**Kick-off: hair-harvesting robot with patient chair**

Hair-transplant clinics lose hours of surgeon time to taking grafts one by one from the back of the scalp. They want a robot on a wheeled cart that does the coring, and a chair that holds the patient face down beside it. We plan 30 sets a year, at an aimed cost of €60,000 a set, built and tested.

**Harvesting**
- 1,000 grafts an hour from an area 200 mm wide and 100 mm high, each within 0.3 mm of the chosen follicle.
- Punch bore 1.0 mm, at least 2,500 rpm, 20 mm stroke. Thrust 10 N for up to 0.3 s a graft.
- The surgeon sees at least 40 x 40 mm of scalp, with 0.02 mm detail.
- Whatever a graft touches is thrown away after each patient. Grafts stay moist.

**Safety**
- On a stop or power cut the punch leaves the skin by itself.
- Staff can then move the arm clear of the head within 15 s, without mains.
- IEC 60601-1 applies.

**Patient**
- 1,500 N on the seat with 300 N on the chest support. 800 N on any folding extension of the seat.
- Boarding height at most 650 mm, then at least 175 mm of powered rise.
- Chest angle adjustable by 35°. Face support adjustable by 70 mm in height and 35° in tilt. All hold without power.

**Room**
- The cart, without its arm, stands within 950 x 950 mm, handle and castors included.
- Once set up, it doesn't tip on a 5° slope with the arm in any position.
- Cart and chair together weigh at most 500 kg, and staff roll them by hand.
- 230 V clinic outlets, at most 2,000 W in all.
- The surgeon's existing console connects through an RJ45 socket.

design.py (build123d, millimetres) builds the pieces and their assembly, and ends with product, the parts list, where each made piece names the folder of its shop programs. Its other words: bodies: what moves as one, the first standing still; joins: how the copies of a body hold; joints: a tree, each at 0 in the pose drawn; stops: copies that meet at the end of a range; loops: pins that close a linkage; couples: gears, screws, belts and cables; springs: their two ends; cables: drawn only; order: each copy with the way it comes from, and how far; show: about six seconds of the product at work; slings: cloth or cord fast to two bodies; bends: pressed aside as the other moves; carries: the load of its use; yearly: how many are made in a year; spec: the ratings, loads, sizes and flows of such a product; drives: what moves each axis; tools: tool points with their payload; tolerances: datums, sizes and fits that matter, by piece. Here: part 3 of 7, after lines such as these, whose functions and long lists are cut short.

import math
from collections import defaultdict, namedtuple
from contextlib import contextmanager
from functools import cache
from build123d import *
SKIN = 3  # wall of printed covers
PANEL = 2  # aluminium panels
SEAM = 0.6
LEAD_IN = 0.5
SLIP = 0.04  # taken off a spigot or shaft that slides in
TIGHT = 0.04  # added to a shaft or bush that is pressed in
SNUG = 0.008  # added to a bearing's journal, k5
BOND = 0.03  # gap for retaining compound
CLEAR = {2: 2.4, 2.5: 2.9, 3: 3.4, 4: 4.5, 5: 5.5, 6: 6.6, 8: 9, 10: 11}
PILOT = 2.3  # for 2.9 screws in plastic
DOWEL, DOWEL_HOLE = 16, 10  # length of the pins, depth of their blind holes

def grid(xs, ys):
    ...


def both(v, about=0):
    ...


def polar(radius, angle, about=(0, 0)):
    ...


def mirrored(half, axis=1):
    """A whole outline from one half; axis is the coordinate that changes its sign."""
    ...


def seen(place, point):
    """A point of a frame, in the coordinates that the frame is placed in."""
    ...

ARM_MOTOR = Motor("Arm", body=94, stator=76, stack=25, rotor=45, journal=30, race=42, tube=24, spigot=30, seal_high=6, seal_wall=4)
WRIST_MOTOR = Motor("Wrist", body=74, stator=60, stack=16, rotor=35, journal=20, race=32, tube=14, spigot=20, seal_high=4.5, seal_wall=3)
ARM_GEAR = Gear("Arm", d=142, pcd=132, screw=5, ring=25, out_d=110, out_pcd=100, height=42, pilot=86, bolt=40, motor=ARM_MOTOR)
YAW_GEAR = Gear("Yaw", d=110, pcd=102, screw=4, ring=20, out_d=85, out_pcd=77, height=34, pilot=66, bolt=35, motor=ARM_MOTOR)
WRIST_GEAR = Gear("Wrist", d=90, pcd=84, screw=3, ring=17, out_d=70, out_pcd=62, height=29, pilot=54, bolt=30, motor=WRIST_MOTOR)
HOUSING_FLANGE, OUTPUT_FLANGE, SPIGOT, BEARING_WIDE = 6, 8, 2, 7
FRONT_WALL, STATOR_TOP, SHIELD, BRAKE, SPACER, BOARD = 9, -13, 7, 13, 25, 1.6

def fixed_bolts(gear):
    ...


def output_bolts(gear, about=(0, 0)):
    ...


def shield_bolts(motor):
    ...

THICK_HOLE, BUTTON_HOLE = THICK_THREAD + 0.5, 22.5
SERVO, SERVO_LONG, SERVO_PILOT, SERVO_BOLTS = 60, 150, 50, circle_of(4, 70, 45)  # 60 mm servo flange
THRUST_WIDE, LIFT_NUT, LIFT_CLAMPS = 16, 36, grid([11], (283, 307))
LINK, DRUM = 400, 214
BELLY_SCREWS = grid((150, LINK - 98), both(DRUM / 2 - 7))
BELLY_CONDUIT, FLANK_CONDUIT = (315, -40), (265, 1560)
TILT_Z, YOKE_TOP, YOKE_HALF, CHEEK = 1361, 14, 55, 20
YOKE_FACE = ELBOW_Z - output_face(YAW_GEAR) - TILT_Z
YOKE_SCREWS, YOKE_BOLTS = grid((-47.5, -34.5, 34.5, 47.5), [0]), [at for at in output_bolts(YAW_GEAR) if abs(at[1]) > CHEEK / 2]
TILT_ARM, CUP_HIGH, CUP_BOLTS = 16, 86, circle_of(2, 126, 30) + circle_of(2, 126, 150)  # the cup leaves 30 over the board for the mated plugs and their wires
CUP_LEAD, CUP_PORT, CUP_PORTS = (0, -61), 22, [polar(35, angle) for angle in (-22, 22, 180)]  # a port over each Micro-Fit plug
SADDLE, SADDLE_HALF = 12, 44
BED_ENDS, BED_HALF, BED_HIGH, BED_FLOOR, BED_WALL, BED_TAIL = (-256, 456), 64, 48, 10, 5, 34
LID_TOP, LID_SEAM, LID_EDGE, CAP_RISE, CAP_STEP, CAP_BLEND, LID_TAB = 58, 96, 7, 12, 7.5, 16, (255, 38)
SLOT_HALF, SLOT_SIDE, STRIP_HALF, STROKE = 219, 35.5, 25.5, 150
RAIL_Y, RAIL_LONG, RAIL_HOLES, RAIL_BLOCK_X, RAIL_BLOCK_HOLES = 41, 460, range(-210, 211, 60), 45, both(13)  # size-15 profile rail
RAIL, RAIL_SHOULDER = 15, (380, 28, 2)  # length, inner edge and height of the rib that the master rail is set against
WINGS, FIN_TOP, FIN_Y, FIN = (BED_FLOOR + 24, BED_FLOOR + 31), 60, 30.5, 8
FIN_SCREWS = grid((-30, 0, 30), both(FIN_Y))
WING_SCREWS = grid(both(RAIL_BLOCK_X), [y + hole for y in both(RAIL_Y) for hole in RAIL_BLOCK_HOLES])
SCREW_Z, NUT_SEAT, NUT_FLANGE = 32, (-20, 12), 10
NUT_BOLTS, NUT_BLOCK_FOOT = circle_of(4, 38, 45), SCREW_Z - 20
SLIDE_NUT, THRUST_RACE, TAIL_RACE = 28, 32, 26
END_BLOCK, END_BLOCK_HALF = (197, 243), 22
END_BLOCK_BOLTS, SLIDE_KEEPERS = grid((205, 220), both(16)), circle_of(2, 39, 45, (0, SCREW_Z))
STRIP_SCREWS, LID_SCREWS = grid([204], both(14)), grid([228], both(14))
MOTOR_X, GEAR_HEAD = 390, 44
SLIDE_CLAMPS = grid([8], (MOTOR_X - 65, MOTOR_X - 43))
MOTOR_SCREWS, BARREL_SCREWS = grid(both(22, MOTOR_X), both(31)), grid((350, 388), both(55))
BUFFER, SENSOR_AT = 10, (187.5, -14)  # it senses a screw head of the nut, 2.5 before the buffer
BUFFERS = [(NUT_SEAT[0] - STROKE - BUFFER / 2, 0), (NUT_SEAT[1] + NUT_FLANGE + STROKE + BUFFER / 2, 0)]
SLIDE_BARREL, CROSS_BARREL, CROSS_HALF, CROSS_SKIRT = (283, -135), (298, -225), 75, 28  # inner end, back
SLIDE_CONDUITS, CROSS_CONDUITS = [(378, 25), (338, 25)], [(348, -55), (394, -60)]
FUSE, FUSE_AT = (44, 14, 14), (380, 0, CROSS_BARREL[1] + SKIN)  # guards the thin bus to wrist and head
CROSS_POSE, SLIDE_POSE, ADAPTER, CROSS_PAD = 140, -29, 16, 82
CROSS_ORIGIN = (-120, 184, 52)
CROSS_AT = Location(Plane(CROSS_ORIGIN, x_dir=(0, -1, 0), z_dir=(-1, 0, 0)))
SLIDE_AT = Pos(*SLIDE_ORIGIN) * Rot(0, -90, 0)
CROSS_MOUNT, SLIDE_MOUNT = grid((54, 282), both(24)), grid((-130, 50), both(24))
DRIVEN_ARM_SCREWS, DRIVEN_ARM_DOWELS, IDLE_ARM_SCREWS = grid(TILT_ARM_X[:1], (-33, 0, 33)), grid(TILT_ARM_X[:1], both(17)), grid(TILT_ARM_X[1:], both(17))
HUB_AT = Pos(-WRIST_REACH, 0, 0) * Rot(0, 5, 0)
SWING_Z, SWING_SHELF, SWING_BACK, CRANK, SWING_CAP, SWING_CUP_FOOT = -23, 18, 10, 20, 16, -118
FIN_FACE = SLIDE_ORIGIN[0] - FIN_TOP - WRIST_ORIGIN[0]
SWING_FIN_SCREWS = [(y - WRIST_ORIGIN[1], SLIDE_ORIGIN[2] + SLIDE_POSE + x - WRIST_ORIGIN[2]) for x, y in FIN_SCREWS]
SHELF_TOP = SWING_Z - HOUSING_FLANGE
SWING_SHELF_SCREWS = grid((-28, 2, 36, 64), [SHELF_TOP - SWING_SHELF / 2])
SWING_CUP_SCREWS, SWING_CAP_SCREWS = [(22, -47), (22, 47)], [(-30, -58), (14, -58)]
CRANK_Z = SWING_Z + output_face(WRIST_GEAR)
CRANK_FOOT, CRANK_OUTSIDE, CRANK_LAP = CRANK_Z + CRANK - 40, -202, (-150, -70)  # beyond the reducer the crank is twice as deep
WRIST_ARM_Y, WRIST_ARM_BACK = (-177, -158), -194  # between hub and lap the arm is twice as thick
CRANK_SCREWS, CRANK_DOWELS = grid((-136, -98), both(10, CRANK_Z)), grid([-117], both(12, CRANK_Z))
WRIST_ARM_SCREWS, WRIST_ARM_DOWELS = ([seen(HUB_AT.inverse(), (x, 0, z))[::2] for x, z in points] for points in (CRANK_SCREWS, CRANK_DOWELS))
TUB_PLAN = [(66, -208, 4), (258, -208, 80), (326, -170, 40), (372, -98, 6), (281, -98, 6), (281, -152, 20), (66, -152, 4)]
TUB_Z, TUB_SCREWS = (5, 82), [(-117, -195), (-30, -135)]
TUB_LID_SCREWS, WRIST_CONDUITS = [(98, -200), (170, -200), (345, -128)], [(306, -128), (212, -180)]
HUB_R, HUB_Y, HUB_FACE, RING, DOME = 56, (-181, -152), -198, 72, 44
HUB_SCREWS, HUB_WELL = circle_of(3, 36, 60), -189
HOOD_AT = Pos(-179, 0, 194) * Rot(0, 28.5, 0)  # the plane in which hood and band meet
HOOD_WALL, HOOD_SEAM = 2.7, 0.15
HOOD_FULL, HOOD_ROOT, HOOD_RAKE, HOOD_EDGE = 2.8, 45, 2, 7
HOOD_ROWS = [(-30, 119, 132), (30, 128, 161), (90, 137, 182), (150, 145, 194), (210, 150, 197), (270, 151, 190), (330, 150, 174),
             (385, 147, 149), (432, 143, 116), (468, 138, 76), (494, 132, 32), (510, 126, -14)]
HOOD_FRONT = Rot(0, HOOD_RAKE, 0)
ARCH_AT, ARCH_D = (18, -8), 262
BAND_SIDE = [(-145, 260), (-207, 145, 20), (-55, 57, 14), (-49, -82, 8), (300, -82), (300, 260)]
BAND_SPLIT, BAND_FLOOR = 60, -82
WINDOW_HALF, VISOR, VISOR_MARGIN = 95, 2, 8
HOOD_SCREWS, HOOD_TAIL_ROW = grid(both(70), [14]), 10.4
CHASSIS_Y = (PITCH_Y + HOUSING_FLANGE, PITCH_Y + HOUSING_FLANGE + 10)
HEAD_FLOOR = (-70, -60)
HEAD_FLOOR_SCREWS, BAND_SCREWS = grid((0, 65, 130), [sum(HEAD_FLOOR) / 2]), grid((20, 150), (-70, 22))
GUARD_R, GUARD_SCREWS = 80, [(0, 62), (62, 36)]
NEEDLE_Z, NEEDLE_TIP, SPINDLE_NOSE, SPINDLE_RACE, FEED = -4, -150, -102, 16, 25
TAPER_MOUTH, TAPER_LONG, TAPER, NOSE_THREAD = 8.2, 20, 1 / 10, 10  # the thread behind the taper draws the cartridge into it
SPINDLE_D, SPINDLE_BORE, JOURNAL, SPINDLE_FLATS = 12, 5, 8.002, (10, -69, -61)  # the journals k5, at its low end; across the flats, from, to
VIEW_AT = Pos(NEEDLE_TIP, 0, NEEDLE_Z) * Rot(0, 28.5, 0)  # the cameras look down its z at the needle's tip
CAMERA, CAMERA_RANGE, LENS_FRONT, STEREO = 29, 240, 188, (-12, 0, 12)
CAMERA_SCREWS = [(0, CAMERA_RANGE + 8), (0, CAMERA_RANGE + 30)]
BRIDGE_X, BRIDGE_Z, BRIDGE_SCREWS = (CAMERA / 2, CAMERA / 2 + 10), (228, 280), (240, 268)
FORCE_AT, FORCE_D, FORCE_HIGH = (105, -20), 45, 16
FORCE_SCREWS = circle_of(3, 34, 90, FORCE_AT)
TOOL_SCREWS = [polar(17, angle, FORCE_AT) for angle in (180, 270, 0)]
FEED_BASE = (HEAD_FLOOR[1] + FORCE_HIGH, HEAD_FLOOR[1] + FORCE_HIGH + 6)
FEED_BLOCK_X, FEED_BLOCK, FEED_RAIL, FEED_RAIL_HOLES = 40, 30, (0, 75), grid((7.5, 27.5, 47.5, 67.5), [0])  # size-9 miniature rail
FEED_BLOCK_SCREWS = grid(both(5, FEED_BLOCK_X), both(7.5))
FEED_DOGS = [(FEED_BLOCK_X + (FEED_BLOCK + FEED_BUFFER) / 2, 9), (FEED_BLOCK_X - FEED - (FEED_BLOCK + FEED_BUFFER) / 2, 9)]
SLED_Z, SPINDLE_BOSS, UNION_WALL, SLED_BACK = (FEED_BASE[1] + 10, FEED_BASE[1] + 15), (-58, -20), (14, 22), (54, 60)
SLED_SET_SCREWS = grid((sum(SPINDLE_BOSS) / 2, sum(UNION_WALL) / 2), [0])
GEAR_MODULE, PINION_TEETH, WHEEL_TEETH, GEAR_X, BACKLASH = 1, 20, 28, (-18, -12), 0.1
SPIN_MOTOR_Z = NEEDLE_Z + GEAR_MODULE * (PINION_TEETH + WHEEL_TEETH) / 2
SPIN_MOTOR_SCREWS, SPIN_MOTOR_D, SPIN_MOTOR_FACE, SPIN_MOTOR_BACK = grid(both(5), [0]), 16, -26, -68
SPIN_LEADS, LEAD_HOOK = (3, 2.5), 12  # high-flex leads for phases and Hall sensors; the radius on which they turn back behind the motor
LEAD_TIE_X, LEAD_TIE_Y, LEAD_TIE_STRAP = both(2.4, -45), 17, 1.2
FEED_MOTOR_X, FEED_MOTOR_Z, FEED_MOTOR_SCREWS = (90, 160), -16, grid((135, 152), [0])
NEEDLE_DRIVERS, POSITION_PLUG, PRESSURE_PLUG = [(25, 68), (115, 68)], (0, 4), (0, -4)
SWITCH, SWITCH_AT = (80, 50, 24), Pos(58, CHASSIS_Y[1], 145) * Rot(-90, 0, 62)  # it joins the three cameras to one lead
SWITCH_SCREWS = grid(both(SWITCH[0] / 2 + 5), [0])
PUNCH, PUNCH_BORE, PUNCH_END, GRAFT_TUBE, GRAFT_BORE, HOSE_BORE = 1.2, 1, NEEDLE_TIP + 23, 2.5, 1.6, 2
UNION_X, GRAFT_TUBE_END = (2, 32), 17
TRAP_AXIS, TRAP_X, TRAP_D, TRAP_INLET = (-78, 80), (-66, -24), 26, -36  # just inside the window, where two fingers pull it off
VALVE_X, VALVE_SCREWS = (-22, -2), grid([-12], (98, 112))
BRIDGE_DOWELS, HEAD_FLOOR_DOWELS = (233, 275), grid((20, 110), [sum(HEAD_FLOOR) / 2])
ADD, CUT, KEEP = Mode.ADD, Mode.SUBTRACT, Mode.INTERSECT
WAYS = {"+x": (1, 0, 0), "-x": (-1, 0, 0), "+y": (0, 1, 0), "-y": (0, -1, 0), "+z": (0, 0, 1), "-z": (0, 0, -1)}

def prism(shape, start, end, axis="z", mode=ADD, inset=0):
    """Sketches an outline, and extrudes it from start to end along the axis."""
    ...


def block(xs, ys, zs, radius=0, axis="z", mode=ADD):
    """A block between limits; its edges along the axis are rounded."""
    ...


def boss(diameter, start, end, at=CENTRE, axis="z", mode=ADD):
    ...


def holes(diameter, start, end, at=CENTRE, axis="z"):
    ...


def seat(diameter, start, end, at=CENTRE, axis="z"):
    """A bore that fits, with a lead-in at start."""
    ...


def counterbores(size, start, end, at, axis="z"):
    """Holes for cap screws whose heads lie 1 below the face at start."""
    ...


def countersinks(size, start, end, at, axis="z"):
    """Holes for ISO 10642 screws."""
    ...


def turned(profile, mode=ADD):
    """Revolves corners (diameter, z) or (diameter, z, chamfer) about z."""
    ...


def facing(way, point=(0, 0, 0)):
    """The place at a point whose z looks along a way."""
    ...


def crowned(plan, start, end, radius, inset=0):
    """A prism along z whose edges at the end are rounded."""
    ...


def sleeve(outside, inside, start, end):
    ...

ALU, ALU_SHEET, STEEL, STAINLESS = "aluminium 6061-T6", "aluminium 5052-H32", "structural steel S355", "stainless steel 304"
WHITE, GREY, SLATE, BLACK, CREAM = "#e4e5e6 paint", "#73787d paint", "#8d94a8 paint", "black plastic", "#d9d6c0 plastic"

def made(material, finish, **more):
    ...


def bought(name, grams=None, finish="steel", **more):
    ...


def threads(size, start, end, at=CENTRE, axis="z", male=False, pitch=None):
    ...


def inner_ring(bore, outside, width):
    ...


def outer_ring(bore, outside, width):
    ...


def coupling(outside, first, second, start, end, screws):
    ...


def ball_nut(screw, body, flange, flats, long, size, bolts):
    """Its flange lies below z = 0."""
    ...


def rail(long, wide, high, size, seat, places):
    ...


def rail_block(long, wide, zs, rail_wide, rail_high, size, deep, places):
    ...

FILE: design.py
@made(ALU_SHEET, WHITE)
def make_upper_arm_belly():
    half = DRUM / 2
    with BuildPart() as part:
        prism(mirrored([(0, half, 3), (LINK + half, half, half)]), -PANEL, 0)
        holes(ARM_GEAR.d + 6, -PANEL, 0)
        holes(THICK_HOLE, -PANEL, 0, [BELLY_CONDUIT])
        holes(CLEAR[3], -PANEL, 0, BELLY_SCREWS)
    return part.part


@made(ALU_SHEET, WHITE)
def make_forearm_belly():
    with BuildPart() as part:
        block((0, LINK), both(DRUM / 2), (-PANEL, 0), 3)
        holes(ARM_GEAR.d + 6, -PANEL, 0, [(0, 0), (LINK, 0)])
        holes(CLEAR[3], -PANEL, 0, BELLY_SCREWS)
    return part.part


@made(ALU, "aluminium")
def make_yoke_plate():
    low = YOKE_FACE - YOKE_TOP
    with BuildPart() as part:
        block(both(YOKE_HALF), both(46), (low, YOKE_FACE), 24)
        seat(ARM_MOTOR.spigot, YOKE_FACE, low)
        counterbores(YAW_GEAR.screw, low, YOKE_FACE, YOKE_BOLTS)
        counterbores(6, YOKE_FACE, low, YOKE_SCREWS)
    return part.part


@made(ALU, "aluminium")
def make_yoke_cheek():
    top, half = YOKE_FACE - YOKE_TOP, ARM_GEAR.d / 2 + 1
    with BuildPart() as part:
        prism(mirrored([(YOKE_HALF, top), (half, 30, 20), (half, -half, half)], 0), *both(CHEEK / 2), "y")
        seat(ARM_MOTOR.body, *both(CHEEK / 2), axis="y")
        holes(5, *both(CHEEK / 2), fixed_bolts(ARM_GEAR) + CUP_BOLTS, "y")
        block(both(11), both(CHEEK / 2), (top - 22, top + 20), 7, "y", CUT)  # cable way
        holes(6, top - 12, top, YOKE_SCREWS)
    return part.part


@made(ALU, "aluminium")
def make_tilt_cup():
    """Its bore slides over the joint's housing, which centres the journal on the reducer's axis."""
    journal, bore = ARM_MOTOR.journal, ARM_MOTOR.body + SLIP / 2  # the middle of H7
    with BuildPart() as part:
        turned([(bore, 0, LEAD_IN), (138, 0), (138, 6), (106, 6), (106, CUP_HIGH, 2), (journal + 3, CUP_HIGH), (journal + 3, CUP_HIGH + 2), (journal - BOND, CUP_HIGH + 2),
                (journal - BOND, CUP_HIGH + 10, LEAD_IN), (18, CUP_HIGH + 10), (18, CUP_HIGH - 5), (bore, CUP_HIGH - 5)])
        holes(CLEAR[5], 0, 6, CUP_BOLTS)
        block(both(6), (-80, CUP_LEAD[1] + 6), (0, 6), 6, mode=CUT)  # the bus is laid in from the rim
        holes(CUP_PORT, CUP_HIGH - 5, CUP_HIGH, CUP_PORTS)
    return part.part

def tilt_arm(nose, screws, dowels=()):
    face, middle = CROSS_ORIGIN[0] + SADDLE, CROSS_ORIGIN[2]
    prism([(face, middle + SADDLE_HALF), (face, middle - SADDLE_HALF), *nose, (face + 25, middle + SADDLE_HALF)], *both(TILT_ARM / 2), "y")
    holes(6, face, face + 18, [(0, middle + z) for _, z in screws], "x")
    if dowels:
        holes(4, face, face + DOWEL_HOLE, [(0, middle + z) for _, z in dowels], "x")


@made(ALU, GREY)
def make_driven_tilt_arm():
    with BuildPart() as part:
        tilt_arm([(-20, -58, 58), (58, -58, 58), (58, 45, 50)], DRIVEN_ARM_SCREWS, DRIVEN_ARM_DOWELS)
        seat(ARM_MOTOR.spigot, TILT_ARM / 2, -TILT_ARM / 2, axis="y")
        holes(CLEAR[ARM_GEAR.screw], *both(TILT_ARM / 2), output_bolts(ARM_GEAR), "y")
    return part.part


@made(ALU, GREY)
def make_idle_tilt_arm():
    with BuildPart() as part:
        tilt_arm([(27, -38, 26), (27, 14, 26)], IDLE_ARM_SCREWS)
        seat(ARM_MOTOR.race + BOND, -TILT_ARM / 2, BEARING_WIDE - TILT_ARM / 2, axis="y")
        holes(ARM_MOTOR.race - 4, *both(TILT_ARM / 2), axis="y")
    return part.part


@made(ALU, GREY)
def make_saddle():
    with BuildPart() as part:
        block((CROSS_MOUNT[0][0] - 12, CROSS_MOUNT[-1][0] + 12), both(SADDLE_HALF), (-SADDLE, 0), 8)
        counterbores(6, 0, -SADDLE, DRIVEN_ARM_SCREWS + IDLE_ARM_SCREWS)
        holes(CLEAR[6], -SADDLE, 0, CROSS_MOUNT)
        holes(4, -SADDLE, 0, DRIVEN_ARM_DOWELS)
    return part.part


# ---------------------------------------------------------------- slides
BED_PLAN = mirrored([(BED_ENDS[0], BED_HALF, BED_TAIL), (BED_ENDS[1], BED_HALF, BED_HALF)])
CROSS_END = BED_ENDS[1] + 5


def at_tail(points):
    return [(-x, y) for x, y in points]


def bed(mount):
    prism(BED_PLAN, 0, BED_HIGH)
    prism(BED_PLAN, BED_FLOOR, BED_HIGH, mode=CUT, inset=BED_WALL)
    block(both(RAIL_SHOULDER[0] / 2), (RAIL_SHOULDER[1], RAIL_Y - RAIL / 2), (BED_FLOOR, BED_FLOOR + RAIL_SHOULDER[2]))
    block((MOTOR_X - 80, MOTOR_X + 46), both(GEAR_HEAD / 2 + 1), (0, BED_FLOOR), 11, mode=CUT)
    holes(4, 0, BED_FLOOR, grid(RAIL_HOLES, both(RAIL_Y)) + MOTOR_SCREWS + BUFFERS)
    holes(3, 0, BED_FLOOR, [SENSOR_AT])
    holes(6, 0, BED_FLOOR, mount)
    holes(CLEAR[3], 0, BED_FLOOR, BARREL_SCREWS)
    counterbores(5, 0, BED_FLOOR, END_BLOCK_BOLTS + at_tail(END_BLOCK_BOLTS))
    holes(CLEAR[3], *both(BED_HALF), [LID_TAB], "y")


@made(ALU, GREY)
def make_cross_bed():
    with BuildPart() as part:
        bed(CROSS_MOUNT)
        holes(12, 0, BED_FLOOR, IDLE_ARM_SCREWS)  # under the cover strip: idle arm and tilt cup come off while the slides stay on
    return part.part


@made(ALU, GREY)
def make_slide_bed():
    with BuildPart() as part:
        bed(SLIDE_MOUNT)
        holes(25, -BED_HALF, BED_WALL - BED_HALF, SLIDE_CONDUITS, "y")  # M25 x 1.5
    return part.part


@made(ALU, "black anodised aluminium")
def make_carriage():
    inside, outside = RAIL_Y - 16.5, RAIL_Y + 17  # the nut's flange just passes between the wings
    with BuildPart() as part:
        block(both(RAIL_BLOCK_X + 10), both(outside), WINGS, 4)
        block((NUT_SEAT[1], 80), both(inside), WINGS, mode=CUT)
        block((-80, NUT_SEAT[0]), both(inside), WINGS, 3.5, mode=CUT)
        block(NUT_SEAT, both(20), (NUT_BLOCK_FOOT, 2 * SCREW_Z - NUT_BLOCK_FOOT))
        holes(7, 0, FIN_TOP, grid([NUT_SEAT[1]], both(inside - 3.5)))
        for y in both(FIN_Y):
            block(both(38), both(FIN / 2, y), (WINGS[1], FIN_TOP))
        holes(4, FIN_TOP - 14, FIN_TOP, FIN_SCREWS)
        holes(CLEAR[4], *WINGS, WING_SCREWS)
        holes(SLIDE_NUT, *NUT_SEAT, [(0, SCREW_Z)], "x")
        holes(5, NUT_SEAT[1] - 13, NUT_SEAT[1], [(y, SCREW_Z + z) for y, z in NUT_BOLTS], "x")
    return part.part


def end_block():
    top = LID_TOP - SKIN
    block(END_BLOCK, both(END_BLOCK_HALF), (BED_FLOOR, top))
    holes(5, BED_FLOOR, BED_FLOOR + 11, END_BLOCK_BOLTS)
    holes(3, top - 7, top, STRIP_SCREWS + LID_SCREWS)


@made(ALU, "aluminium")
def make_thrust_block():
    with BuildPart() as part:
        end_block()
        holes(22, *END_BLOCK, [(0, SCREW_Z)], "x")
        seat(THRUST_RACE + BOND, END_BLOCK[1], END_BLOCK[1] - THRUST_WIDE, [(0, SCREW_Z)], "x")
        holes(5, END_BLOCK[1] - 11, END_BLOCK[1], SLIDE_KEEPERS, "x")
    return part.part


@made(ALU, "aluminium")
def make_tail_block():
    with BuildPart() as part:
        end_block()
        holes(20, *END_BLOCK, [(0, SCREW_Z)], "x")
        seat(TAIL_RACE + BOND, END_BLOCK[0], END_BLOCK[0] + 8, [(0, SCREW_Z)], "x")
    return part.part


SLIDE_BALL_SCREW = "ball screw 16 x 5 with flange nut, machined ends"
SLIDE_GUIDE = "profile rail guide size 15, 460 long, with two short blocks"
SLIDE_THRUST = "double-row angular-contact bearing 3201, 12 x 32"
SLIDE_SERVO = "right-angle 1:1 servo gear motor 48 V 200 W, with brake, absolute encoder and driver"


@bought(SLIDE_BALL_SCREW, 700, threads=threads(12, END_BLOCK[1] - 2, END_BLOCK[1] + 10, male=True, pitch=1))
def make_slide_screw():
    tail, collar = -END_BLOCK[0], END_BLOCK[1] - THRUST_WIDE
    with BuildPart() as part:
        turned([(0, tail - 10), (10 + SNUG, tail - 10, LEAD_IN), (10 + SNUG, tail), (14, tail), (16, tail + 1), (16, collar), (12, collar), (12, collar + 26), (10, collar + 26), (10, MOTOR_X - 57, LEAD_IN), (0, MOTOR_X - 57)])
    return part.part


@bought(SLIDE_SERVO, 1500, "black paint")
def make_slide_motor():
    with BuildPart() as part:
        block(both(GEAR_HEAD / 2, MOTOR_X), both(GEAR_HEAD / 2), (0, SCREW_Z + 21), 8)
        block(both(SERVO / 2, MOTOR_X), both(38), (-6, 0), 4)
        boss(SERVO - 2, -100, -6, [(MOTOR_X, 0)])
        block((MOTOR_X - 38, MOTOR_X), both(16), (-70, -45), 2, "x")
        holes(CLEAR[4], -6, 0, MOTOR_SCREWS)
        holes(10.1, MOTOR_X - GEAR_HEAD / 2, MOTOR_X, [(0, SCREW_Z)], "x")
    return part.part


@bought(SLIDE_SERVO, 30)
def make_slide_motor_shaft():
    with BuildPart() as part:
        boss(10, MOTOR_X - 50, MOTOR_X - 0.1, [(0, SCREW_Z)], "x")
    return part.part


def stud_buffer(size, thread):
    with BuildPart() as part:
        turned([(0, -2 * thread), (thread, -2 * thread), (thread, 0), (size, 0), (size, size, 1), (0, size)])
    return part.part


@bought("buffer 10 x 10, polyurethane, M4 stud", 3, BLACK, threads=threads(4, 0, -8, male=True))
def make_buffer():
    return stud_buffer(BUFFER, 4)


@bought("inductive limit switch 10 to 48 V, flat, 4 mm range", 6, "yellow plastic")
def make_limit_switch():
    with BuildPart() as part:
        block(both(9), both(5), (0, 6), 1)
        holes(CLEAR[3], 0, 6)
    return part.part


@bought("in-line fuse holder 48 V with 6.3 A time-lag fuse, self-adhesive foot", 12, BLACK)
def make_wrist_fuse():
    with BuildPart() as part:
        block(both(FUSE[0] / 2), both(FUSE[1] / 2), (0, FUSE[2]), 2, "x")
    return part.part


@bought(SLIDE_BALL_SCREW, 190)
def make_slide_nut():
    return ball_nut(16, SLIDE_NUT, 48, 40, 32, 5, NUT_BOLTS)


@bought("clamping disc coupling 25 x 34, bores 10", 38, "aluminium", threads=threads(3, -0.6, -7, SLIDE_CLAMPS, "y"))
def make_slide_coupling():
    return coupling(25, 10, 10, MOTOR_X - 71, MOTOR_X - 37, SLIDE_CLAMPS)


@bought("bearing locknut M12 x 1", 10, threads=threads(12, 0, 8, pitch=1))
def make_slide_locknut():
    return sleeve(18, 12, 0, 8)


@bought(SLIDE_THRUST, 18)
def make_thrust_bearing_inner():
    return inner_ring(12, THRUST_RACE, THRUST_WIDE)


@bought(SLIDE_THRUST, 40)
def make_thrust_bearing_outer():
    return outer_ring(12, THRUST_RACE, THRUST_WIDE)


@bought("BEARING 6000")
def make_tail_bearing_inner():
    return inner_ring(10, TAIL_RACE, 8)


@bought("BEARING 6000")
def make_tail_bearing_outer():
    return outer_ring(10, TAIL_RACE, 8)


@bought(SLIDE_GUIDE, 575)
def make_slide_rail():
    return rail(both(RAIL_LONG / 2), RAIL, 12.5, 4, 7, grid(RAIL_HOLES, [0]))


@bought(SLIDE_GUIDE, 90, threads=threads(4, 24, 18, grid([0], RAIL_BLOCK_HOLES)))
def make_slide_block():
    return rail_block(40, 34, (4.5, 24), RAIL, 12.5, 4, 6, grid([0], RAIL_BLOCK_HOLES))


@made(ALU_SHEET, WHITE)
def make_cover_strip():
    with BuildPart() as part:
        block(both(SLOT_HALF - 2), both(STRIP_HALF), (LID_TOP - SKIN, LID_TOP), 2)
        countersinks(3, LID_TOP, LID_TOP - SKIN, STRIP_SCREWS + at_tail(STRIP_SCREWS))
    return part.part


def slotted(screws):
    block(both(SLOT_HALF), both(SLOT_SIDE), (BED_HIGH, LID_TOP), 2, mode=CUT)
    countersinks(3, LID_TOP, LID_TOP - SKIN, screws)


@made("PA12", WHITE)
def make_tail_lid():
    with BuildPart() as part:
        add(crowned(BED_PLAN, BED_HIGH, LID_TOP, 7))
        add(crowned(BED_PLAN, BED_HIGH, LID_TOP - SKIN, 4, SKIN), mode=CUT)
        block((LID_SEAM, CROSS_END), both(CROSS_HALF), (0, LID_TOP), mode=CUT)
        for y in both(47):  # tongues under the head lid
            block((LID_SEAM - 10, LID_SEAM + 12), both(7, y), (LID_TOP - 2 * SKIN, LID_TOP - SKIN))
        slotted(at_tail(LID_SCREWS))
    return part.part


def head_lid(half, end, skirt, cap_start, blend=0):
    """blend: how far the cap's foot runs out toward the slot."""
    plan = mirrored([(0, half), (end, half, half)])
    cap = mirrored([(cap_start, half - CAP_STEP, half - CAP_STEP), (end - CAP_STEP, half - CAP_STEP, half - CAP_STEP)])
    with BuildPart() as part:
        add(crowned(plan, skirt, LID_TOP, LID_EDGE))
        add(crowned(cap, LID_TOP - 1, LID_TOP + CAP_RISE, LID_EDGE))
        if blend:
            foot = half - CAP_STEP - 1
            with Locations((cap_start + foot - blend, 0, LID_TOP - 1)):
                Cone(foot, foot - blend - 2, CAP_RISE - 2, align=(Align.CENTER, Align.CENTER, Align.MIN))
        add(crowned(plan, skirt, LID_TOP - SKIN, 4, SKIN), mode=CUT)
        add(crowned(cap, skirt, LID_TOP + CAP_RISE - SKIN, 4, SKIN), mode=CUT)
        block((0, LID_SEAM + SEAM), both(half), (0, LID_TOP), mode=CUT)
        for side in (-1, 1):
            inside = side * (BED_HALF - BED_WALL)
            block(both(6, LID_TAB[0]), (inside - side * 10, inside), (LID_TAB[1] - 6, LID_TOP - 2))
            holes(PILOT, inside - side * 10, inside, [LID_TAB], "y")
            if half > BED_HALF:
                holes(7, side * BED_HALF, side * half, [LID_TAB], "y")
        slotted(LID_SCREWS)
    return part.part


@made("PA12", WHITE)
def make_slide_lid():
    return head_lid(BED_HALF, BED_ENDS[1], BED_HIGH, SLIDE_BARREL[0] + 10, CAP_BLEND)


@made("PA12", WHITE)
def make_cross_lid():
    start, top, end = CROSS_BARREL[0] - 14, LID_TOP + CAP_RISE - SEAM, CROSS_END - SEAM
    with BuildPart() as part:
        add(head_lid(CROSS_HALF, CROSS_END, CROSS_SKIRT, start))
        prism([(start, top + 2), (start, top), (end - CAP_STEP, top, LID_EDGE), (end - CAP_STEP, LID_TOP - SEAM), (end, LID_TOP - SEAM, LID_EDGE), (end, CROSS_SKIRT),
               (end + 2, CROSS_SKIRT), (end + 2, top + 2)], *both(SEAM), "y", CUT)  # the seam along its middle
    return part.part


def barrel(start, back, end, half, top):
    plan = mirrored([(start, half, half), (end, half, half)])
    add(crowned(plan, top, back, 14))
    add(crowned(plan, top, back + SKIN, 14 - SKIN, SKIN), mode=CUT)
    for x, y in BARREL_SCREWS:
        block(both(5, x), (math.copysign(50, y), math.copysign(half, y)), (-14, 0))
    prism(plan, back, top, mode=KEEP)
    holes(PILOT, -14, 0, BARREL_SCREWS)


@made("PA12", GREY)
def make_slide_barrel():
    with BuildPart() as part:
        barrel(*SLIDE_BARREL, BED_ENDS[1], BED_HALF, 0)
    return part.part


@made("PA12", GREY)
def make_cross_barrel():
    with BuildPart() as part:
        barrel(*CROSS_BARREL, CROSS_END, CROSS_HALF, CROSS_SKIRT - SEAM)
        block((0, MOTOR_X), both(BED_HALF + SEAM), (0, CROSS_SKIRT), mode=CUT)
        block((324, 418), (58, CROSS_PAD), (-86, -30), 16, "y")
        block((324 + SKIN, 418 - SKIN), (50, CROSS_PAD - SKIN), (-86 + SKIN, -30 - SKIN), 16 - SKIN, "y", CUT)
        holes(25.5, CROSS_PAD - SKIN, CROSS_PAD, CROSS_CONDUITS, "y")
    return part.part


def adapter_screws():
    """The holes of the cross slide's carriage, as the inclined slide sees them."""
    return [seen(SLIDE_AT.inverse() * CROSS_AT, (CROSS_POSE + x, y, 0))[:2] for x, y in FIN_SCREWS]


@made(ALU, GREY)
def make_slide_adapter():
    low, high = SLIDE_MOUNT[0][0] - 10, SLIDE_MOUNT[-1][0] + 10
    with BuildPart() as part:
        prism([(low, -34, 6), (high, -34, 6), (high, 34, 6), (5, 84, 6), (-85, 84, 6), (low, 34, 6)], -ADAPTER, 0)
        counterbores(4, 0, -ADAPTER, adapter_screws())
        holes(CLEAR[6], -ADAPTER, 0, SLIDE_MOUNT)
    return part.part


# ---------------------------------------------------------------- wrist
@made(ALU, SLATE)
def make_swing_back():
    with BuildPart() as part:
        prism([(-38, -48, 5), (5, -92, 5), (90, -92, 5), (90, -13, 5), (-38, -13, 5)], FIN_FACE - SWING_BACK, FIN_FACE, "x")
        counterbores(4, FIN_FACE - SWING_BACK, FIN_FACE, SWING_FIN_SCREWS, "x")
        counterbores(6, FIN_FACE, FIN_FACE - SWING_BACK, SWING_SHELF_SCREWS, "x")
    return part.part


@made(ALU, SLATE)
def make_swing_shelf():
    face, low = FIN_FACE - SWING_BACK, SHELF_TOP - SWING_SHELF
    with BuildPart() as part:
        prism([(face, -38), (face, 74), (30, 74, 10), (-46, 30, 40), (-46, -42, 44), (30, -58, 10)], low, SHELF_TOP)
        seat(WRIST_MOTOR.body, SHELF_TOP, low)
        holes(3, SHELF_TOP - 9, SHELF_TOP, fixed_bolts(WRIST_GEAR))
        holes(3, low, low + 9, SWING_CUP_SCREWS)
        holes(6, face - 17, face, SWING_SHELF_SCREWS, "x")
    return part.part


@made("PA12", SLATE)
def make_swing_cup():
    top = SHELF_TOP - SWING_SHELF
    with BuildPart() as part:
        boss(84, SWING_CUP_FOOT, top)
        fillet(part.edges().sort_by(Axis.Z)[0], 14)
        boss(24, top - SKIN, top, [(0.85 * x, 0.85 * y) for x, y in SWING_CUP_SCREWS])
        turned([(0, SWING_CUP_FOOT + SKIN), (78, SWING_CUP_FOOT + SKIN, 7), (78, top), (0, top)], CUT)
        holes(CLEAR[3], top - SKIN, top, SWING_CUP_SCREWS)
    return part.part


@made(ALU, SLATE)
def make_wrist_crank():
    top, side, (tip, root), inside = CRANK_Z + CRANK, WRIST_ARM_Y[0], CRANK_LAP, WRIST_ARM_Y[1] + 1
    with BuildPart() as part:
        prism([(tip, CRANK_OUTSIDE, 4), (tip, side), (root, side, 9), (root, inside, 4), (-40, inside, 24), (-40, 40, 40), (43, 40, 36), (20, -100, 30), (-14, -166, 30),
               (-79, CRANK_OUTSIDE, 70)], CRANK_FOOT, top)
        block(both(50), both(WRIST_GEAR.d / 2 + 3), (CRANK_FOOT, CRANK_Z), mode=CUT)
        seat(WRIST_MOTOR.spigot, CRANK_Z, top)
        counterbores(3, top, CRANK_Z, output_bolts(WRIST_GEAR))
        holes(3, top - 11, top, SWING_CAP_SCREWS)
        holes(3, CRANK_FOOT, CRANK_FOOT + 11, TUB_SCREWS)
        holes(8, side - 20, side, CRANK_SCREWS, "y")
        holes(6, side - DOWEL_HOLE, side, CRANK_DOWELS, "y")
    return part.part


@made("PA12", SLATE)
def make_swing_cap():
    low = CRANK_Z + CRANK
    plan = [(-39, -100), (-39, 39, 38), (43, 39, 36), (21, -100)]
    with BuildPart() as part:
        add(crowned(plan, low, low + SWING_CAP, 8))
        add(crowned(plan, low, low + SWING_CAP - 2, 6, 2), mode=CUT)
        block(both(50), (-101, -97), (low, low + SWING_CAP), mode=CUT)
        boss(11, low, low + SWING_CAP - 1, SWING_CAP_SCREWS)
        holes(6.5, low + 4, low + SWING_CAP, SWING_CAP_SCREWS)
        holes(CLEAR[3], low, low + 4, SWING_CAP_SCREWS)
    return part.part


@made(ALU, SLATE)
def make_wrist_arm():
    with BuildPart() as part:
        prism([(-40, -40, 39), (24, -40, 30), (62, 10, 10), (250, 10, 4), (250, 58, 4), (66, 49), (-40, 49, 49)], WRIST_ARM_BACK, WRIST_ARM_Y[1], "y")
        prism([(-50, -50), (80, -50), (80, 16, 10), (130, 70), (-50, 70)], WRIST_ARM_BACK, WRIST_ARM_Y[0], "y", CUT)
        block((180, 260), (WRIST_ARM_BACK, WRIST_ARM_Y[0]), (0, 70), mode=CUT)
        seat(WRIST_MOTOR.spigot, *WRIST_ARM_Y[::-1], axis="y")
        counterbores(3, *WRIST_ARM_Y, output_bolts(WRIST_GEAR), "y")
        holes(3, WRIST_ARM_Y[0], WRIST_ARM_Y[0] + 10, HUB_SCREWS, "y")
        counterbores(8, *WRIST_ARM_Y[::-1], WRIST_ARM_SCREWS, "y")
        holes(6, *WRIST_ARM_Y, WRIST_ARM_DOWELS, "y")
    return part.part


@made("PA12", SLATE)
def make_wrist_cover():
    low, top = TUB_Z
    with BuildPart() as posts:
        boss(12, -40, CRANK_FOOT, TUB_SCREWS)
    with BuildPart() as wells:
        boss(7, -40, CRANK_FOOT - 4, TUB_SCREWS)
        boss(CLEAR[3], -40, CRANK_FOOT, TUB_SCREWS)
    with BuildPart() as part:
        prism(TUB_PLAN, low, top)
        prism(TUB_PLAN, low + SKIN, top, mode=CUT, inset=SKIN)
        add(HUB_AT.inverse() * posts.part)
        add(HUB_AT.inverse() * wells.part, mode=CUT)
        block((0, 400), (-220, 0), (low - 60, low), mode=CUT)
        boss(11, top - 12, top, TUB_LID_SCREWS)
        holes(PILOT, top - 12, top, TUB_LID_SCREWS)
        block((60, 72), (HUB_Y[0] + SKIN, WRIST_ARM_Y[1] + 2), (low + SKIN, top), mode=CUT)
        block((60, 72), (HUB_WELL + 2, HUB_Y[0] + SKIN), (low + SKIN, low + 20), mode=CUT)  # cable way
        block((60, 135), (WRIST_ARM_Y[1], -150), (top - 18, top), mode=CUT)
        block((288, 380), (-112, -95), (low + 13, top), mode=CUT)
    return part.part


@made(ALU_SHEET, WHITE)
def make_wrist_lid():
    with BuildPart() as part:
        prism(TUB_PLAN, 0, PANEL)
        holes(CLEAR[3], 0, PANEL, TUB_LID_SCREWS)
        for at, diameter in zip(WRIST_CONDUITS, (25.5, THICK_HOLE)):
            holes(diameter, 0, PANEL, [at])
    return part.part


@made("PA12", SLATE)
def make_hub_cover():
    """Its z is the pitch axis, outward."""
    rim, shoulder, face, well, end = -HUB_Y[1], -HUB_Y[0], -HUB_FACE, -HUB_WELL, TUB_PLAN[0][0] - SEAM
    plan = mirrored([(-HUB_R, HUB_R, HUB_R), (end + 14, HUB_R, 10)])
    cap = mirrored([(9 - HUB_R, HUB_R - 9, HUB_R - 9), (end + 5, HUB_R - 9, 36)])
    with BuildPart() as part:
        add(crowned(plan, rim, shoulder, 7))
        add(crowned(cap, shoulder - 1, face, 8))
        add(crowned(plan, rim, shoulder - SKIN, 4, SKIN), mode=CUT)
        add(crowned(cap, rim, face - SKIN, 5, SKIN), mode=CUT)
        boss(RING + 5, well - 2, face - 1)
        boss(8, -WRIST_ARM_Y[0], well, HUB_SCREWS)
        holes(RING + 0.2, face - 3, face)
        holes(RING - 3, well, face)
        holes(CLEAR[3], rim, face, HUB_SCREWS)
        holes(22, rim, face)
        block((end, 100), (TUB_Z[0] - SEAM, 70), (rim, face), mode=CUT)
    return part.part


@made("FR4", "green plastic")
def make_ring_light_board():
    with BuildPart() as part:
        boss(RING - 4, 0, BOARD)
        holes(3.2, 0, BOARD, HUB_SCREWS)
    return part.part


@made("acrylic", "#1838ff plastic")
def make_diffuser():
    with BuildPart() as part:
        boss(RING, 0, 3)
        holes(DOME - 8, 0, 3)
    return part.part


@made("PA12", SLATE)
def make_hub_cap():
    with BuildPart() as part:
        with BuildSketch(Plane.XZ):
            with BuildLine():
                Polyline((0, 9), (0, 0), (DOME / 2 - 4.1, 0), (DOME / 2 - 4.1, 3), (DOME / 2, 3), (DOME / 2, 4))
                RadiusArc((DOME / 2, 4), (0, 9), -56)
            make_face()
        revolve(axis=Axis.Z)
    return part.part


# ---------------------------------------------------------------- hood
def hood_point(row, angle):
    """A point of the hood's outside: row runs along HOOD_ROWS, angle from side to side over the crown."""
    first = min(max(int(row) - 1, 0), len(HOOD_ROWS) - 4)
    knots = range(first, first + 4)
    x, half, crown = (sum(HOOD_ROWS[k][i] * math.prod((row - m) / (k - m) for m in knots if m != k) for k in knots) for i in range(3))
    c, s = polar(1, angle)
    reach = (abs(c) ** HOOD_FULL + abs(s) ** HOOD_FULL) ** (-1 / HOOD_FULL)
    return Vector(x, half * c * reach, (crown + HOOD_ROOT) * s * reach - HOOD_ROOT)


@cache
def hood_body(inset):
    """The solid under the hood's outside, or under a surface that far inside it."""
    sections = []
    for row in range(len(HOOD_ROWS)):
        points = []
        for angle in range(0, 181, 9):
            along, over = hood_point(row + 0.01, angle) - hood_point(row - 0.01, angle), hood_point(row, angle + 0.1) - hood_point(row, angle - 0.1)
            point = hood_point(row, angle) + along.cross(over).normalized() * inset
            points.append(point if 0 < row < len(HOOD_ROWS) - 1 else Vector(HOOD_ROWS[row][0] + inset * (-0.7 if row else 0.4), point.Y, point.Z))
        sections.append(Wire([Edge.make_spline(points, parameters=list(range(len(points)))), Edge.make_line(points[-1], points[0])]))
    front = Plane(HOOD_FRONT * Pos(inset, 0, 0) * Rot(0, 90, 0))
    body = Solid.make_loft(sections).split(front)
    body = body.fillet(HOOD_EDGE - inset, body.faces().sort_by(Axis.X)[0].edges().sort_by(SortBy.LENGTH)[-1:])
    return body.split(Plane.XY.offset(-1.5 * inset))


def hood_tail():
    """The place of the screw at the back of the hood."""
    along = hood_point(HOOD_TAIL_ROW + 0.01, 90) - hood_point(HOOD_TAIL_ROW - 0.01, 90)
    return Location(Plane(hood_point(HOOD_TAIL_ROW, 90), x_dir=(0, 1, 0), z_dir=(-along.Z, 0, along.X))) * Pos(0, 0, 0.35)


@made("PC-ABS", WHITE)
def make_hood():
    arch = seen(HOOD_AT.inverse(), (ARCH_AT[0], 0, ARCH_AT[1]))
    with BuildPart() as part:
        add(hood_body(0))
        add(hood_body(HOOD_WALL), mode=CUT)
        holes(ARCH_D, -170, -120, [arch[::2]], "y")
        with Locations(*[HOOD_FRONT * facing("-x", (0, *at)) for at in HOOD_SCREWS], hood_tail()):
            Cylinder(CLEAR[3] / 2, 10, mode=CUT)
    return part.part


def band_body(inset):
    rim = hood_body(inset).faces().filter_by(Plane.XY)[0]
    with BuildPart() as part:
        extrude(HOOD_AT * Pos(0, 0, 2 * inset - HOOD_SEAM) * rim, 260, dir=Plane(HOOD_AT).z_dir * -1)
        prism(BAND_SIDE, -200, 200, "y", KEEP, inset)
    return part.part


@cache
def band():
    """The grey tub under the hood, open toward the scalp and round the pitch joint."""
    with BuildPart() as part:
        add(band_body(0))
        add(band_body(HOOD_WALL), mode=CUT)
        prism([(-158, 150), (-158, BAND_FLOOR + 8), (-30, BAND_FLOOR + 8), (-30, 150)], *both(WINDOW_HALF), "y", CUT)
        prism([(-60, 132), (-2, 98, 40), (10, 38), (-38, 38, 36), (-38, -38, 36), (70, -38), (80, -28), (225, -28), (225, 132)], -160, -118, "y", CUT)
        boss(14, BAND_FLOOR + 1, HEAD_FLOOR[0], BAND_SCREWS)
        countersinks(4, BAND_FLOOR, HEAD_FLOOR[0], BAND_SCREWS)
    return part.part


@made("PA12", SLATE)
def make_front_band():
    with BuildPart() as tabs:
        for y, z in HOOD_SCREWS:
            block((HOOD_WALL, HOOD_WALL + 7), both(9, y), (-14, z + 7))
            block((HOOD_WALL - 1, HOOD_WALL), both(9, y), (-14, -1))
        holes(4, HOOD_WALL, HOOD_WALL + 7, HOOD_SCREWS, "x")
    with BuildPart() as part:
        add(band())
        block((-300, BAND_SPLIT), both(200), both(300), mode=KEEP)
        add(HOOD_AT * HOOD_FRONT * tabs.part)
    return part.part


@made("PA12", SLATE)
def make_rear_band():
    with BuildPart() as tab:
        prism([(-5, -HOOD_WALL - 0.55), (-5, -11), (26, -13), (26, -5.5), (18, -2.4), (15.5, -3.4), (6, -HOOD_WALL - 0.55)], *both(5), "x")
        holes(PILOT, -14, 0)
    with BuildPart() as part:
        add(band())
        block((BAND_SPLIT + SEAM, 320), both(200), both(300), mode=KEEP)
        add(HOOD_AT * hood_tail() * Rot(0, 0, 180) * tab.part)
    return part.part


@made("acrylic", "#3a3f48 plastic")
def make_visor():
    arch = [hood_point(0.55, angle) for angle in range(0, 181, 15)]
    half, high = arch[0].Y, arch[6].Z + HOOD_ROOT
    with BuildPart() as part:
        with BuildSketch(Plane.YZ):
            with BuildLine():
                edge = Spline([(p.Y * (1 - VISOR_MARGIN / half), (p.Z + HOOD_ROOT) * (1 - VISOR_MARGIN / high) - HOOD_ROOT) for p in arch])
                Line(edge @ 1, edge @ 0)
            make_face()
        extrude(amount=VISOR, dir=WAYS["-x"])
        holes(CLEAR[3], -VISOR, 0, HOOD_SCREWS, "x")
    return part.part


@bought("INSERT M3x4")
def make_threaded_insert():
    return sleeve(4, 3, -4, 0)


@made("PA12", SLATE)
def make_pitch_guard():
    face, foot = -144, CHASSIS_Y[0]
    with BuildPart() as part:
        boss(2 * GUARD_R, face, foot, [(14, 0)], "y")
        holes(2 * (GUARD_R - SKIN), face + SKIN, foot, [(14, 0)], "y")
        block((-22, 100), (face, foot), (0, 100), mode=KEEP)
        holes(WRIST_GEAR.d + 6, face, foot, axis="y")
        boss(9, face + 1, foot, GUARD_SCREWS, "y")
        holes(PILOT, foot - 12, foot, GUARD_SCREWS, "y")
        block((8, 32), (face + 4, face + 4 + SKIN), (GUARD_R - 2.5, GUARD_R + 34))  # keeps the cables in
    return part.part


# ---------------------------------------------------------------- inside the head
def bridge_end(heights):
    return [seen(VIEW_AT, (sum(BRIDGE_X) / 2, 0, z))[::2] for z in heights]


def camera_screws():
    return [seen(Rot(angle, 0, 0), (0, *at))[1:] for angle in STEREO for at in CAMERA_SCREWS]

@made("aluminium 7075-T6", "black anodised aluminium")
def make_head_chassis():
    with BuildPart() as part:
        prism([(-20, HEAD_FLOOR[0], 5), (160, HEAD_FLOOR[0], 5), (160, -10, 20), (30, 232, 12), (-12, 232, 12), (-30, 60, 30), (-45, 25, 20), (-45, -30, 20)], *CHASSIS_Y, "y")
        prism([(2, 85, 9), (75, 85, 9), (10, 195, 9)], *CHASSIS_Y, "y", CUT)
        prism([(62, -42, 9), (138, -42, 9), (138, -12, 9), (95, 60, 9)], *CHASSIS_Y, "y", CUT)
        seat(WRIST_MOTOR.body, *CHASSIS_Y, axis="y")
        holes(3, *CHASSIS_Y, fixed_bolts(WRIST_GEAR) + VALVE_SCREWS + [seen(SWITCH_AT, at)[::2] for at in SWITCH_SCREWS], "y")
        holes(4, *CHASSIS_Y, bridge_end(BRIDGE_DOWELS), "y")
        holes(6, *CHASSIS_Y, HEAD_FLOOR_DOWELS, "y")
        holes(CLEAR[3], *CHASSIS_Y, GUARD_SCREWS, "y")
        holes(CLEAR[5], *CHASSIS_Y, HEAD_FLOOR_SCREWS + bridge_end(BRIDGE_SCREWS), "y")
    return part.part


def needle_driver_posts():
    return [(x + a, y + b) for x, y in NEEDLE_DRIVERS for a, b in shield_bolts(WRIST_MOTOR)]


@made("aluminium 7075-T6", "black anodised aluminium")
def make_head_floor():
    with BuildPart() as part:
        prism([(-15, CHASSIS_Y[1]), (160, CHASSIS_Y[1]), (160, 102, 10), (-15, 102, 10)], *HEAD_FLOOR)
        holes(48, *HEAD_FLOOR, NEEDLE_DRIVERS + [(40, -22)])
        holes(4, *HEAD_FLOOR, BAND_SCREWS)
        holes(3, *HEAD_FLOOR, needle_driver_posts())
        holes(CLEAR[3], *HEAD_FLOOR, FORCE_SCREWS)
        holes(5, CHASSIS_Y[1], CHASSIS_Y[1] + 13, HEAD_FLOOR_SCREWS, "y")
        holes(6, CHASSIS_Y[1], CHASSIS_Y[1] + DOWEL_HOLE, HEAD_FLOOR_DOWELS, "y")
    return part.part


@made("aluminium 7075-T6", "black anodised aluminium")
def make_camera_bridge():
    with BuildPart() as part:
        prism([(CHASSIS_Y[1], BRIDGE_Z[0]), (72, BRIDGE_Z[0], 6), (72, BRIDGE_Z[1], 6), (CHASSIS_Y[1], BRIDGE_Z[1])], *BRIDGE_X, "x")
        holes(CLEAR[3], *BRIDGE_X, camera_screws(), "x")
        holes(5, CHASSIS_Y[1], CHASSIS_Y[1] + 13, grid([sum(BRIDGE_X) / 2], BRIDGE_SCREWS), "y")
        holes(4, CHASSIS_Y[1], CHASSIS_Y[1] + DOWEL_HOLE, grid([sum(BRIDGE_X) / 2], BRIDGE_DOWELS), "y")
    return part.part


CAMERA_THREADS = threads(3, CAMERA / 2, CAMERA / 2 - 7, CAMERA_SCREWS, "x")


def camera_body():
    block(both(CAMERA / 2), both(CAMERA / 2), (CAMERA_RANGE, CAMERA_RANGE + 42), 2)
    holes(3, CAMERA / 2 - 7, CAMERA / 2, CAMERA_SCREWS, "x")


@bought("camera 24 megapixel, 5328 x 4608 pixels of 2.74 um, C-mount, 5GBASE-T with PoE 48 V 7 W, and a 24 V lamp output", 90, "black paint", threads=CAMERA_THREADS + threads(25.4, CAMERA_RANGE, CAMERA_RANGE + 6, pitch=0.794))
def make_camera():
    with BuildPart() as part:
        camera_body()
        holes(25.4, CAMERA_RANGE, CAMERA_RANGE + 6)  # C-mount
    return part.part


@bought("macro lens 0.3x, C-mount, for 1.2-inch sensors, 240 mm from flange to object", 110, "black paint", threads=threads(25.4, CAMERA_RANGE, CAMERA_RANGE + 4, male=True, pitch=0.794))
def make_lens():
    with BuildPart() as part:
        turned([(0, CAMERA_RANGE + 4), (25.4, CAMERA_RANGE + 4), (25.4, CAMERA_RANGE), (28, CAMERA_RANGE), (28, CAMERA_RANGE - 15), (32, CAMERA_RANGE - 17), (32, LENS_FRONT), (26, LENS_FRONT), (24, LENS_FRONT + 3), (0, LENS_FRONT + 2)])
    return part.part


@bought("structured-light camera, gigabit Ethernet with PoE 48 V 4 W", 130, "black paint", threads=CAMERA_THREADS)
def make_depth_camera():
    with BuildPart() as part:
        camera_body()
        boss(20, CAMERA_RANGE - 25, CAMERA_RANGE)
    return part.part


@bought("embedded Ethernet switch 48 V 8 W, fed by 802.3bt PoE on its 10GBASE-T uplink, with three 5GBASE-T PoE ports", 160, "aluminium")
def make_camera_switch():
    long, wide, high = SWITCH
    with BuildPart() as part:
        block(both(long / 2), both(wide / 2), (0, high), 3)
        block(both(long / 2 + 10), both(8), (0, 2), 3)
        holes(CLEAR[3], 0, 2, SWITCH_SCREWS)
    return part.part


@bought("six-component force sensor 45 mm with CAN amplifier, 48 V", 92, threads=threads(3, HEAD_FLOOR[1], HEAD_FLOOR[1] + 7, FORCE_SCREWS) + threads(3, FEED_BASE[0], FEED_BASE[0] - 7, TOOL_SCREWS))
def make_force_sensor():
    with BuildPart() as part:
        boss(FORCE_D, HEAD_FLOOR[1], FEED_BASE[0], [FORCE_AT])
        holes(3, HEAD_FLOOR[1], HEAD_FLOOR[1] + 7, FORCE_SCREWS)
        holes(3, FEED_BASE[0] - 7, FEED_BASE[0], TOOL_SCREWS)
    return part.part


@bought("solenoid vacuum valve 48 V 2 W with 3.3 V analogue pressure sensor and Luer socket", 60, "aluminium")
def make_suction_valve():
    (y, z), foot = TRAP_AXIS, CHASSIS_Y[1]
    with BuildPart() as part:
        block(VALVE_X, (foot, y + 10), both(10, z), 2, "y")
        block(VALVE_X, (foot, foot + 4), (z, VALVE_SCREWS[1][1] + 6), 2, "y")
        holes(CLEAR[3], foot, foot + 4, VALVE_SCREWS, "y")
        holes(4.2, VALVE_X[0], VALVE_X[0] + 9, [TRAP_AXIS], "x")  # Luer, ISO 80369-7, without its 6% taper
    return part.part


@bought("sterile single-use graft trap 15 ml with mesh, saline bath, hydrophobic bacterial filter and Luer cone", 16, "clear", material="PC")
def make_graft_trap():
    front, back = TRAP_X
    with BuildPart() as part:
        turned([(0, front), (TRAP_D, front, 3), (TRAP_D, back, 1), (4.2 + TIGHT, back), (4.2 + TIGHT, back + 9, 0.3), (HOSE_BORE, back + 9), (HOSE_BORE, back - 6),
                (TRAP_D - 3, back - 6), (TRAP_D - 3, front + 1.5, 2), (0, front + 1.5)])
        holes(3, 0, TRAP_D / 2, [(0, TRAP_INLET)], "y")
    return part.part


@made(ALU, "aluminium")
def make_feed_base():
    with BuildPart() as part:
        prism([(-12, -14, 3), (60, -14, 20), (85, -44, 10), (125, -44, 10), (162, -14, 3), (162, 16, 3), (-12, 16, 3)], *FEED_BASE)
        holes(3, *FEED_BASE, FEED_RAIL_HOLES + FEED_DOGS)
        holes(CLEAR[3], *FEED_BASE, TOOL_SCREWS + FEED_MOTOR_SCREWS)
    return part.part


@made(ALU, "aluminium")
def make_needle_carriage():
    (low, top), (front, back), axis = SLED_Z, SPINDLE_BOSS, [(0, NEEDLE_Z)]
    crown, motor = NEEDLE_Z + 12, [(0, SPIN_MOTOR_Z)]
    with BuildPart() as part:
        prism([(front, NEEDLE_Z - 13), (back, low), (SLED_BACK[1], low), (SLED_BACK[1], FEED_MOTOR_Z + 7), (SLED_BACK[0], FEED_MOTOR_Z + 7), (SLED_BACK[0], top, 3.2), (UNION_WALL[1], top, 3.2),
               (UNION_WALL[1], crown), (UNION_WALL[0], crown), (UNION_WALL[0], top, 3.2), (back, top, 3.2), (back, crown - 1), (SPIN_MOTOR_FACE + 3, crown + 4, 3.2), (SPIN_MOTOR_FACE + 3, SPIN_MOTOR_Z + 10),
               (SPIN_MOTOR_FACE, SPIN_MOTOR_Z + 10), (SPIN_MOTOR_FACE, crown, 3.2), (front, crown)], *both(11), "y")
        holes(SPINDLE_RACE + BOND, front, UNION_WALL[1], axis, "x")
        holes(3, NEEDLE_Z, crown, SLED_SET_SCREWS)
        holes(5.5, SPIN_MOTOR_FACE, SPIN_MOTOR_FACE + 3, motor, "x")
        holes(CLEAR[2], SPIN_MOTOR_FACE, SPIN_MOTOR_FACE + 3, [(y, SPIN_MOTOR_Z) for y, _ in SPIN_MOTOR_SCREWS], "x")
        holes(CLEAR[4], *SLED_BACK, [(0, FEED_MOTOR_Z)], "x")
        holes(CLEAR[3], low, top, FEED_BLOCK_SCREWS)
    return part.part


def spanner_flats(width, start, end):
    for side in (-1, 1):
        block(both(width), (side * width / 2, side * width), (start, end), mode=CUT)


# The spindle's parts have their z along the needle, with the head's x as its measure.
@made("stainless steel 303", "stainless steel", threads=threads(6, SPINDLE_NOSE + TAPER_LONG, SPINDLE_NOSE + TAPER_LONG + NOSE_THREAD))
def make_spindle():
    (front, back), end, throat = SPINDLE_BOSS, GEAR_X[1] + 8, SPINDLE_NOSE + TAPER_LONG
    relief, gear_seat = 7.9, 8 - SLIP / 2
    with BuildPart() as part:
        turned([(TAPER_MOUTH, SPINDLE_NOSE), (SPINDLE_D, SPINDLE_NOSE, LEAD_IN), (SPINDLE_D, front - 1), (10, front - 1), (10, front), (JOURNAL, front), (JOURNAL, front + 5), (relief, front + 6),
                (relief, back - 6), (JOURNAL, back - 5), (JOURNAL, back), (gear_seat, back + 1), (gear_seat, end, LEAD_IN), (SPINDLE_BORE, end),
                (SPINDLE_BORE, throat + NOSE_THREAD), (6, throat + NOSE_THREAD), (6, throat), (TAPER_MOUTH - TAPER * TAPER_LONG, throat)])
        spanner_flats(*SPINDLE_FLATS)
    return part.part


NEEDLE_SET = "sterile single-use cartridge: sharp 1.0 mm punch and graft tube crimped in a nose with spanner flats, 1:10 taper and M6 draw thread"


@bought(NEEDLE_SET, 30, "stainless steel", threads=threads(6, SPINDLE_NOSE + TAPER_LONG - 2, SPINDLE_NOSE + TAPER_LONG + 6, male=True))
def make_collet_nose():
    back, throat = SPINDLE_NOSE - 2, SPINDLE_NOSE + TAPER_LONG
    cone = [(TAPER_MOUTH - TAPER * (z - SPINDLE_NOSE), z) for z in (back, throat - 2)]
    with BuildPart() as part:
        turned([(PUNCH, NEEDLE_TIP + 9), (3, NEEDLE_TIP + 9), (7, NEEDLE_TIP + 14), (7, NEEDLE_TIP + 26), (14, NEEDLE_TIP + 29), (14, back, 1), *cone,
                (6, throat - 2), (6, throat + 6), (GRAFT_TUBE, throat + 6), (GRAFT_TUBE, PUNCH_END), (PUNCH, PUNCH_END)])
        spanner_flats(12, back - 8, back)
    return part.part


def spur_gear(teeth, bore, hub):
    """Involute teeth of 20 degrees, a tooth on +x, and a hub with a set screw."""
    pitch = GEAR_MODULE * teeth / 2
    base, tip, root = pitch * math.cos(math.radians(20)), pitch + GEAR_MODULE, pitch - 1.25 * GEAR_MODULE

    def half_tooth(radius):
        unrolled = [math.tan(a) - a for a in (math.radians(20), math.acos(min(base / radius, 1)))]
        return math.degrees((math.pi * GEAR_MODULE / 2 - BACKLASH) / (2 * pitch) + unrolled[0] - unrolled[1])

    with BuildPart() as part:
        with BuildSketch(Plane.XY.offset(GEAR_X[0])):
            with BuildLine():
                for middle in (360 * k / teeth for k in range(teeth)):
                    for side in (-1, 1):
                        ThreePointArc([polar(r, middle + side * half_tooth(r)) for r in (base, pitch, tip)])
                    Line([polar(tip, middle + side * half_tooth(tip)) for side in (-1, 1)])
                    start, end = middle + half_tooth(base), middle + 360 / teeth - half_tooth(base)
                    Polyline(polar(base, start), polar(root, start), polar(root, end), polar(base, end))
            make_face()
        extrude(amount=GEAR_X[1] - GEAR_X[0], dir=WAYS["+z"])
        boss(hub, GEAR_X[1], GEAR_X[1] + 7)
        holes(bore, GEAR_X[0], GEAR_X[1] + 7)
        holes(3, *both(hub / 2), [(0, GEAR_X[1] + 3.5)], "y")
    return part.part


SPIN_MOTOR = "brushless motor 16 mm, 48 V 30 W, with 4.4:1 planetary head and 3.3 V Hall sensors"
FEED_MOTOR = "tubular linear motor 20 x 70, 48 V, 10.4 N, with three linear 3.3 V Hall sensors for its position"
FEED_GUIDE = "miniature rail guide size 9, 75 long, with block"


@bought(SPIN_MOTOR, 48, threads=threads(2, SPIN_MOTOR_FACE, SPIN_MOTOR_FACE - 4, [at[::-1] for at in SPIN_MOTOR_SCREWS]))
def make_spin_motor():
    with BuildPart() as part:
        boss(SPIN_MOTOR_D, SPIN_MOTOR_BACK, SPIN_MOTOR_FACE)
        holes(3.1, SPIN_MOTOR_FACE - 12, SPIN_MOTOR_FACE)
        holes(2, SPIN_MOTOR_FACE - 4, SPIN_MOTOR_FACE, [at[::-1] for at in SPIN_MOTOR_SCREWS])
    return part.part


@bought(SPIN_MOTOR, 1.7)
def make_spin_motor_shaft():
    with BuildPart() as part:
        boss(3 - SLIP / 2, SPIN_MOTOR_FACE - 11.9, GEAR_X[1] + 7)
        block(both(2), (1, 2), (GEAR_X[1], GEAR_X[1] + 7), mode=CUT)
    return part.part


@bought("double-loop cable tie 4.8 mm, heat-stabilised nylon", 0.6, "white plastic", material="PA6", flexible=True)
def make_cable_tie():
    """One loop grips the spin motor and the other its two leads, which so flex only in their slack bow to the board."""
    loops = ((SPIN_MOTOR_D, [(0, SPIN_MOTOR_Z)]), (sum(SPIN_LEADS), [(LEAD_TIE_Y, SPIN_MOTOR_Z)]))
    with BuildPart() as part:
        block(LEAD_TIE_X, (0, LEAD_TIE_Y), both(3, SPIN_MOTOR_Z))
        for diameter, at in loops:
            boss(diameter + 2 * LEAD_TIE_STRAP, *LEAD_TIE_X, at, "x")
            holes(diameter, *LEAD_TIE_X, at, "x")
    return part.part


@bought("sterile single-use suction swivel, polycarbonate, with lip seal for a 2.5 mm tube and 3 x 2 hose", 5, "white plastic", material="PC")
def make_union_case():
    (mouth, end), back, floor = UNION_X, UNION_WALL[1], GRAFT_TUBE_END + 0.3
    with BuildPart() as part:
        turned([(GRAFT_TUBE + 0.1, mouth, 2), (SPINDLE_RACE - SLIP, mouth, 1), (SPINDLE_RACE - SLIP, back, 1), (8, back), (8, end, 1), (HOSE_BORE, end), (HOSE_BORE, floor), (GRAFT_TUBE + 0.1, floor)])
    return part.part


@bought("knurled thumb screw M3 x 6, DIN 464, stainless", 4, "stainless steel", threads=threads(3, 0, -6, male=True))
def make_thumb_screw():
    with BuildPart() as part:
        turned([(0, -6), (3, -6), (3, 0), (6, 0), (6, 5), (12, 5), (12, 7.5, LEAD_IN), (0, 7.5)])
    return part.part
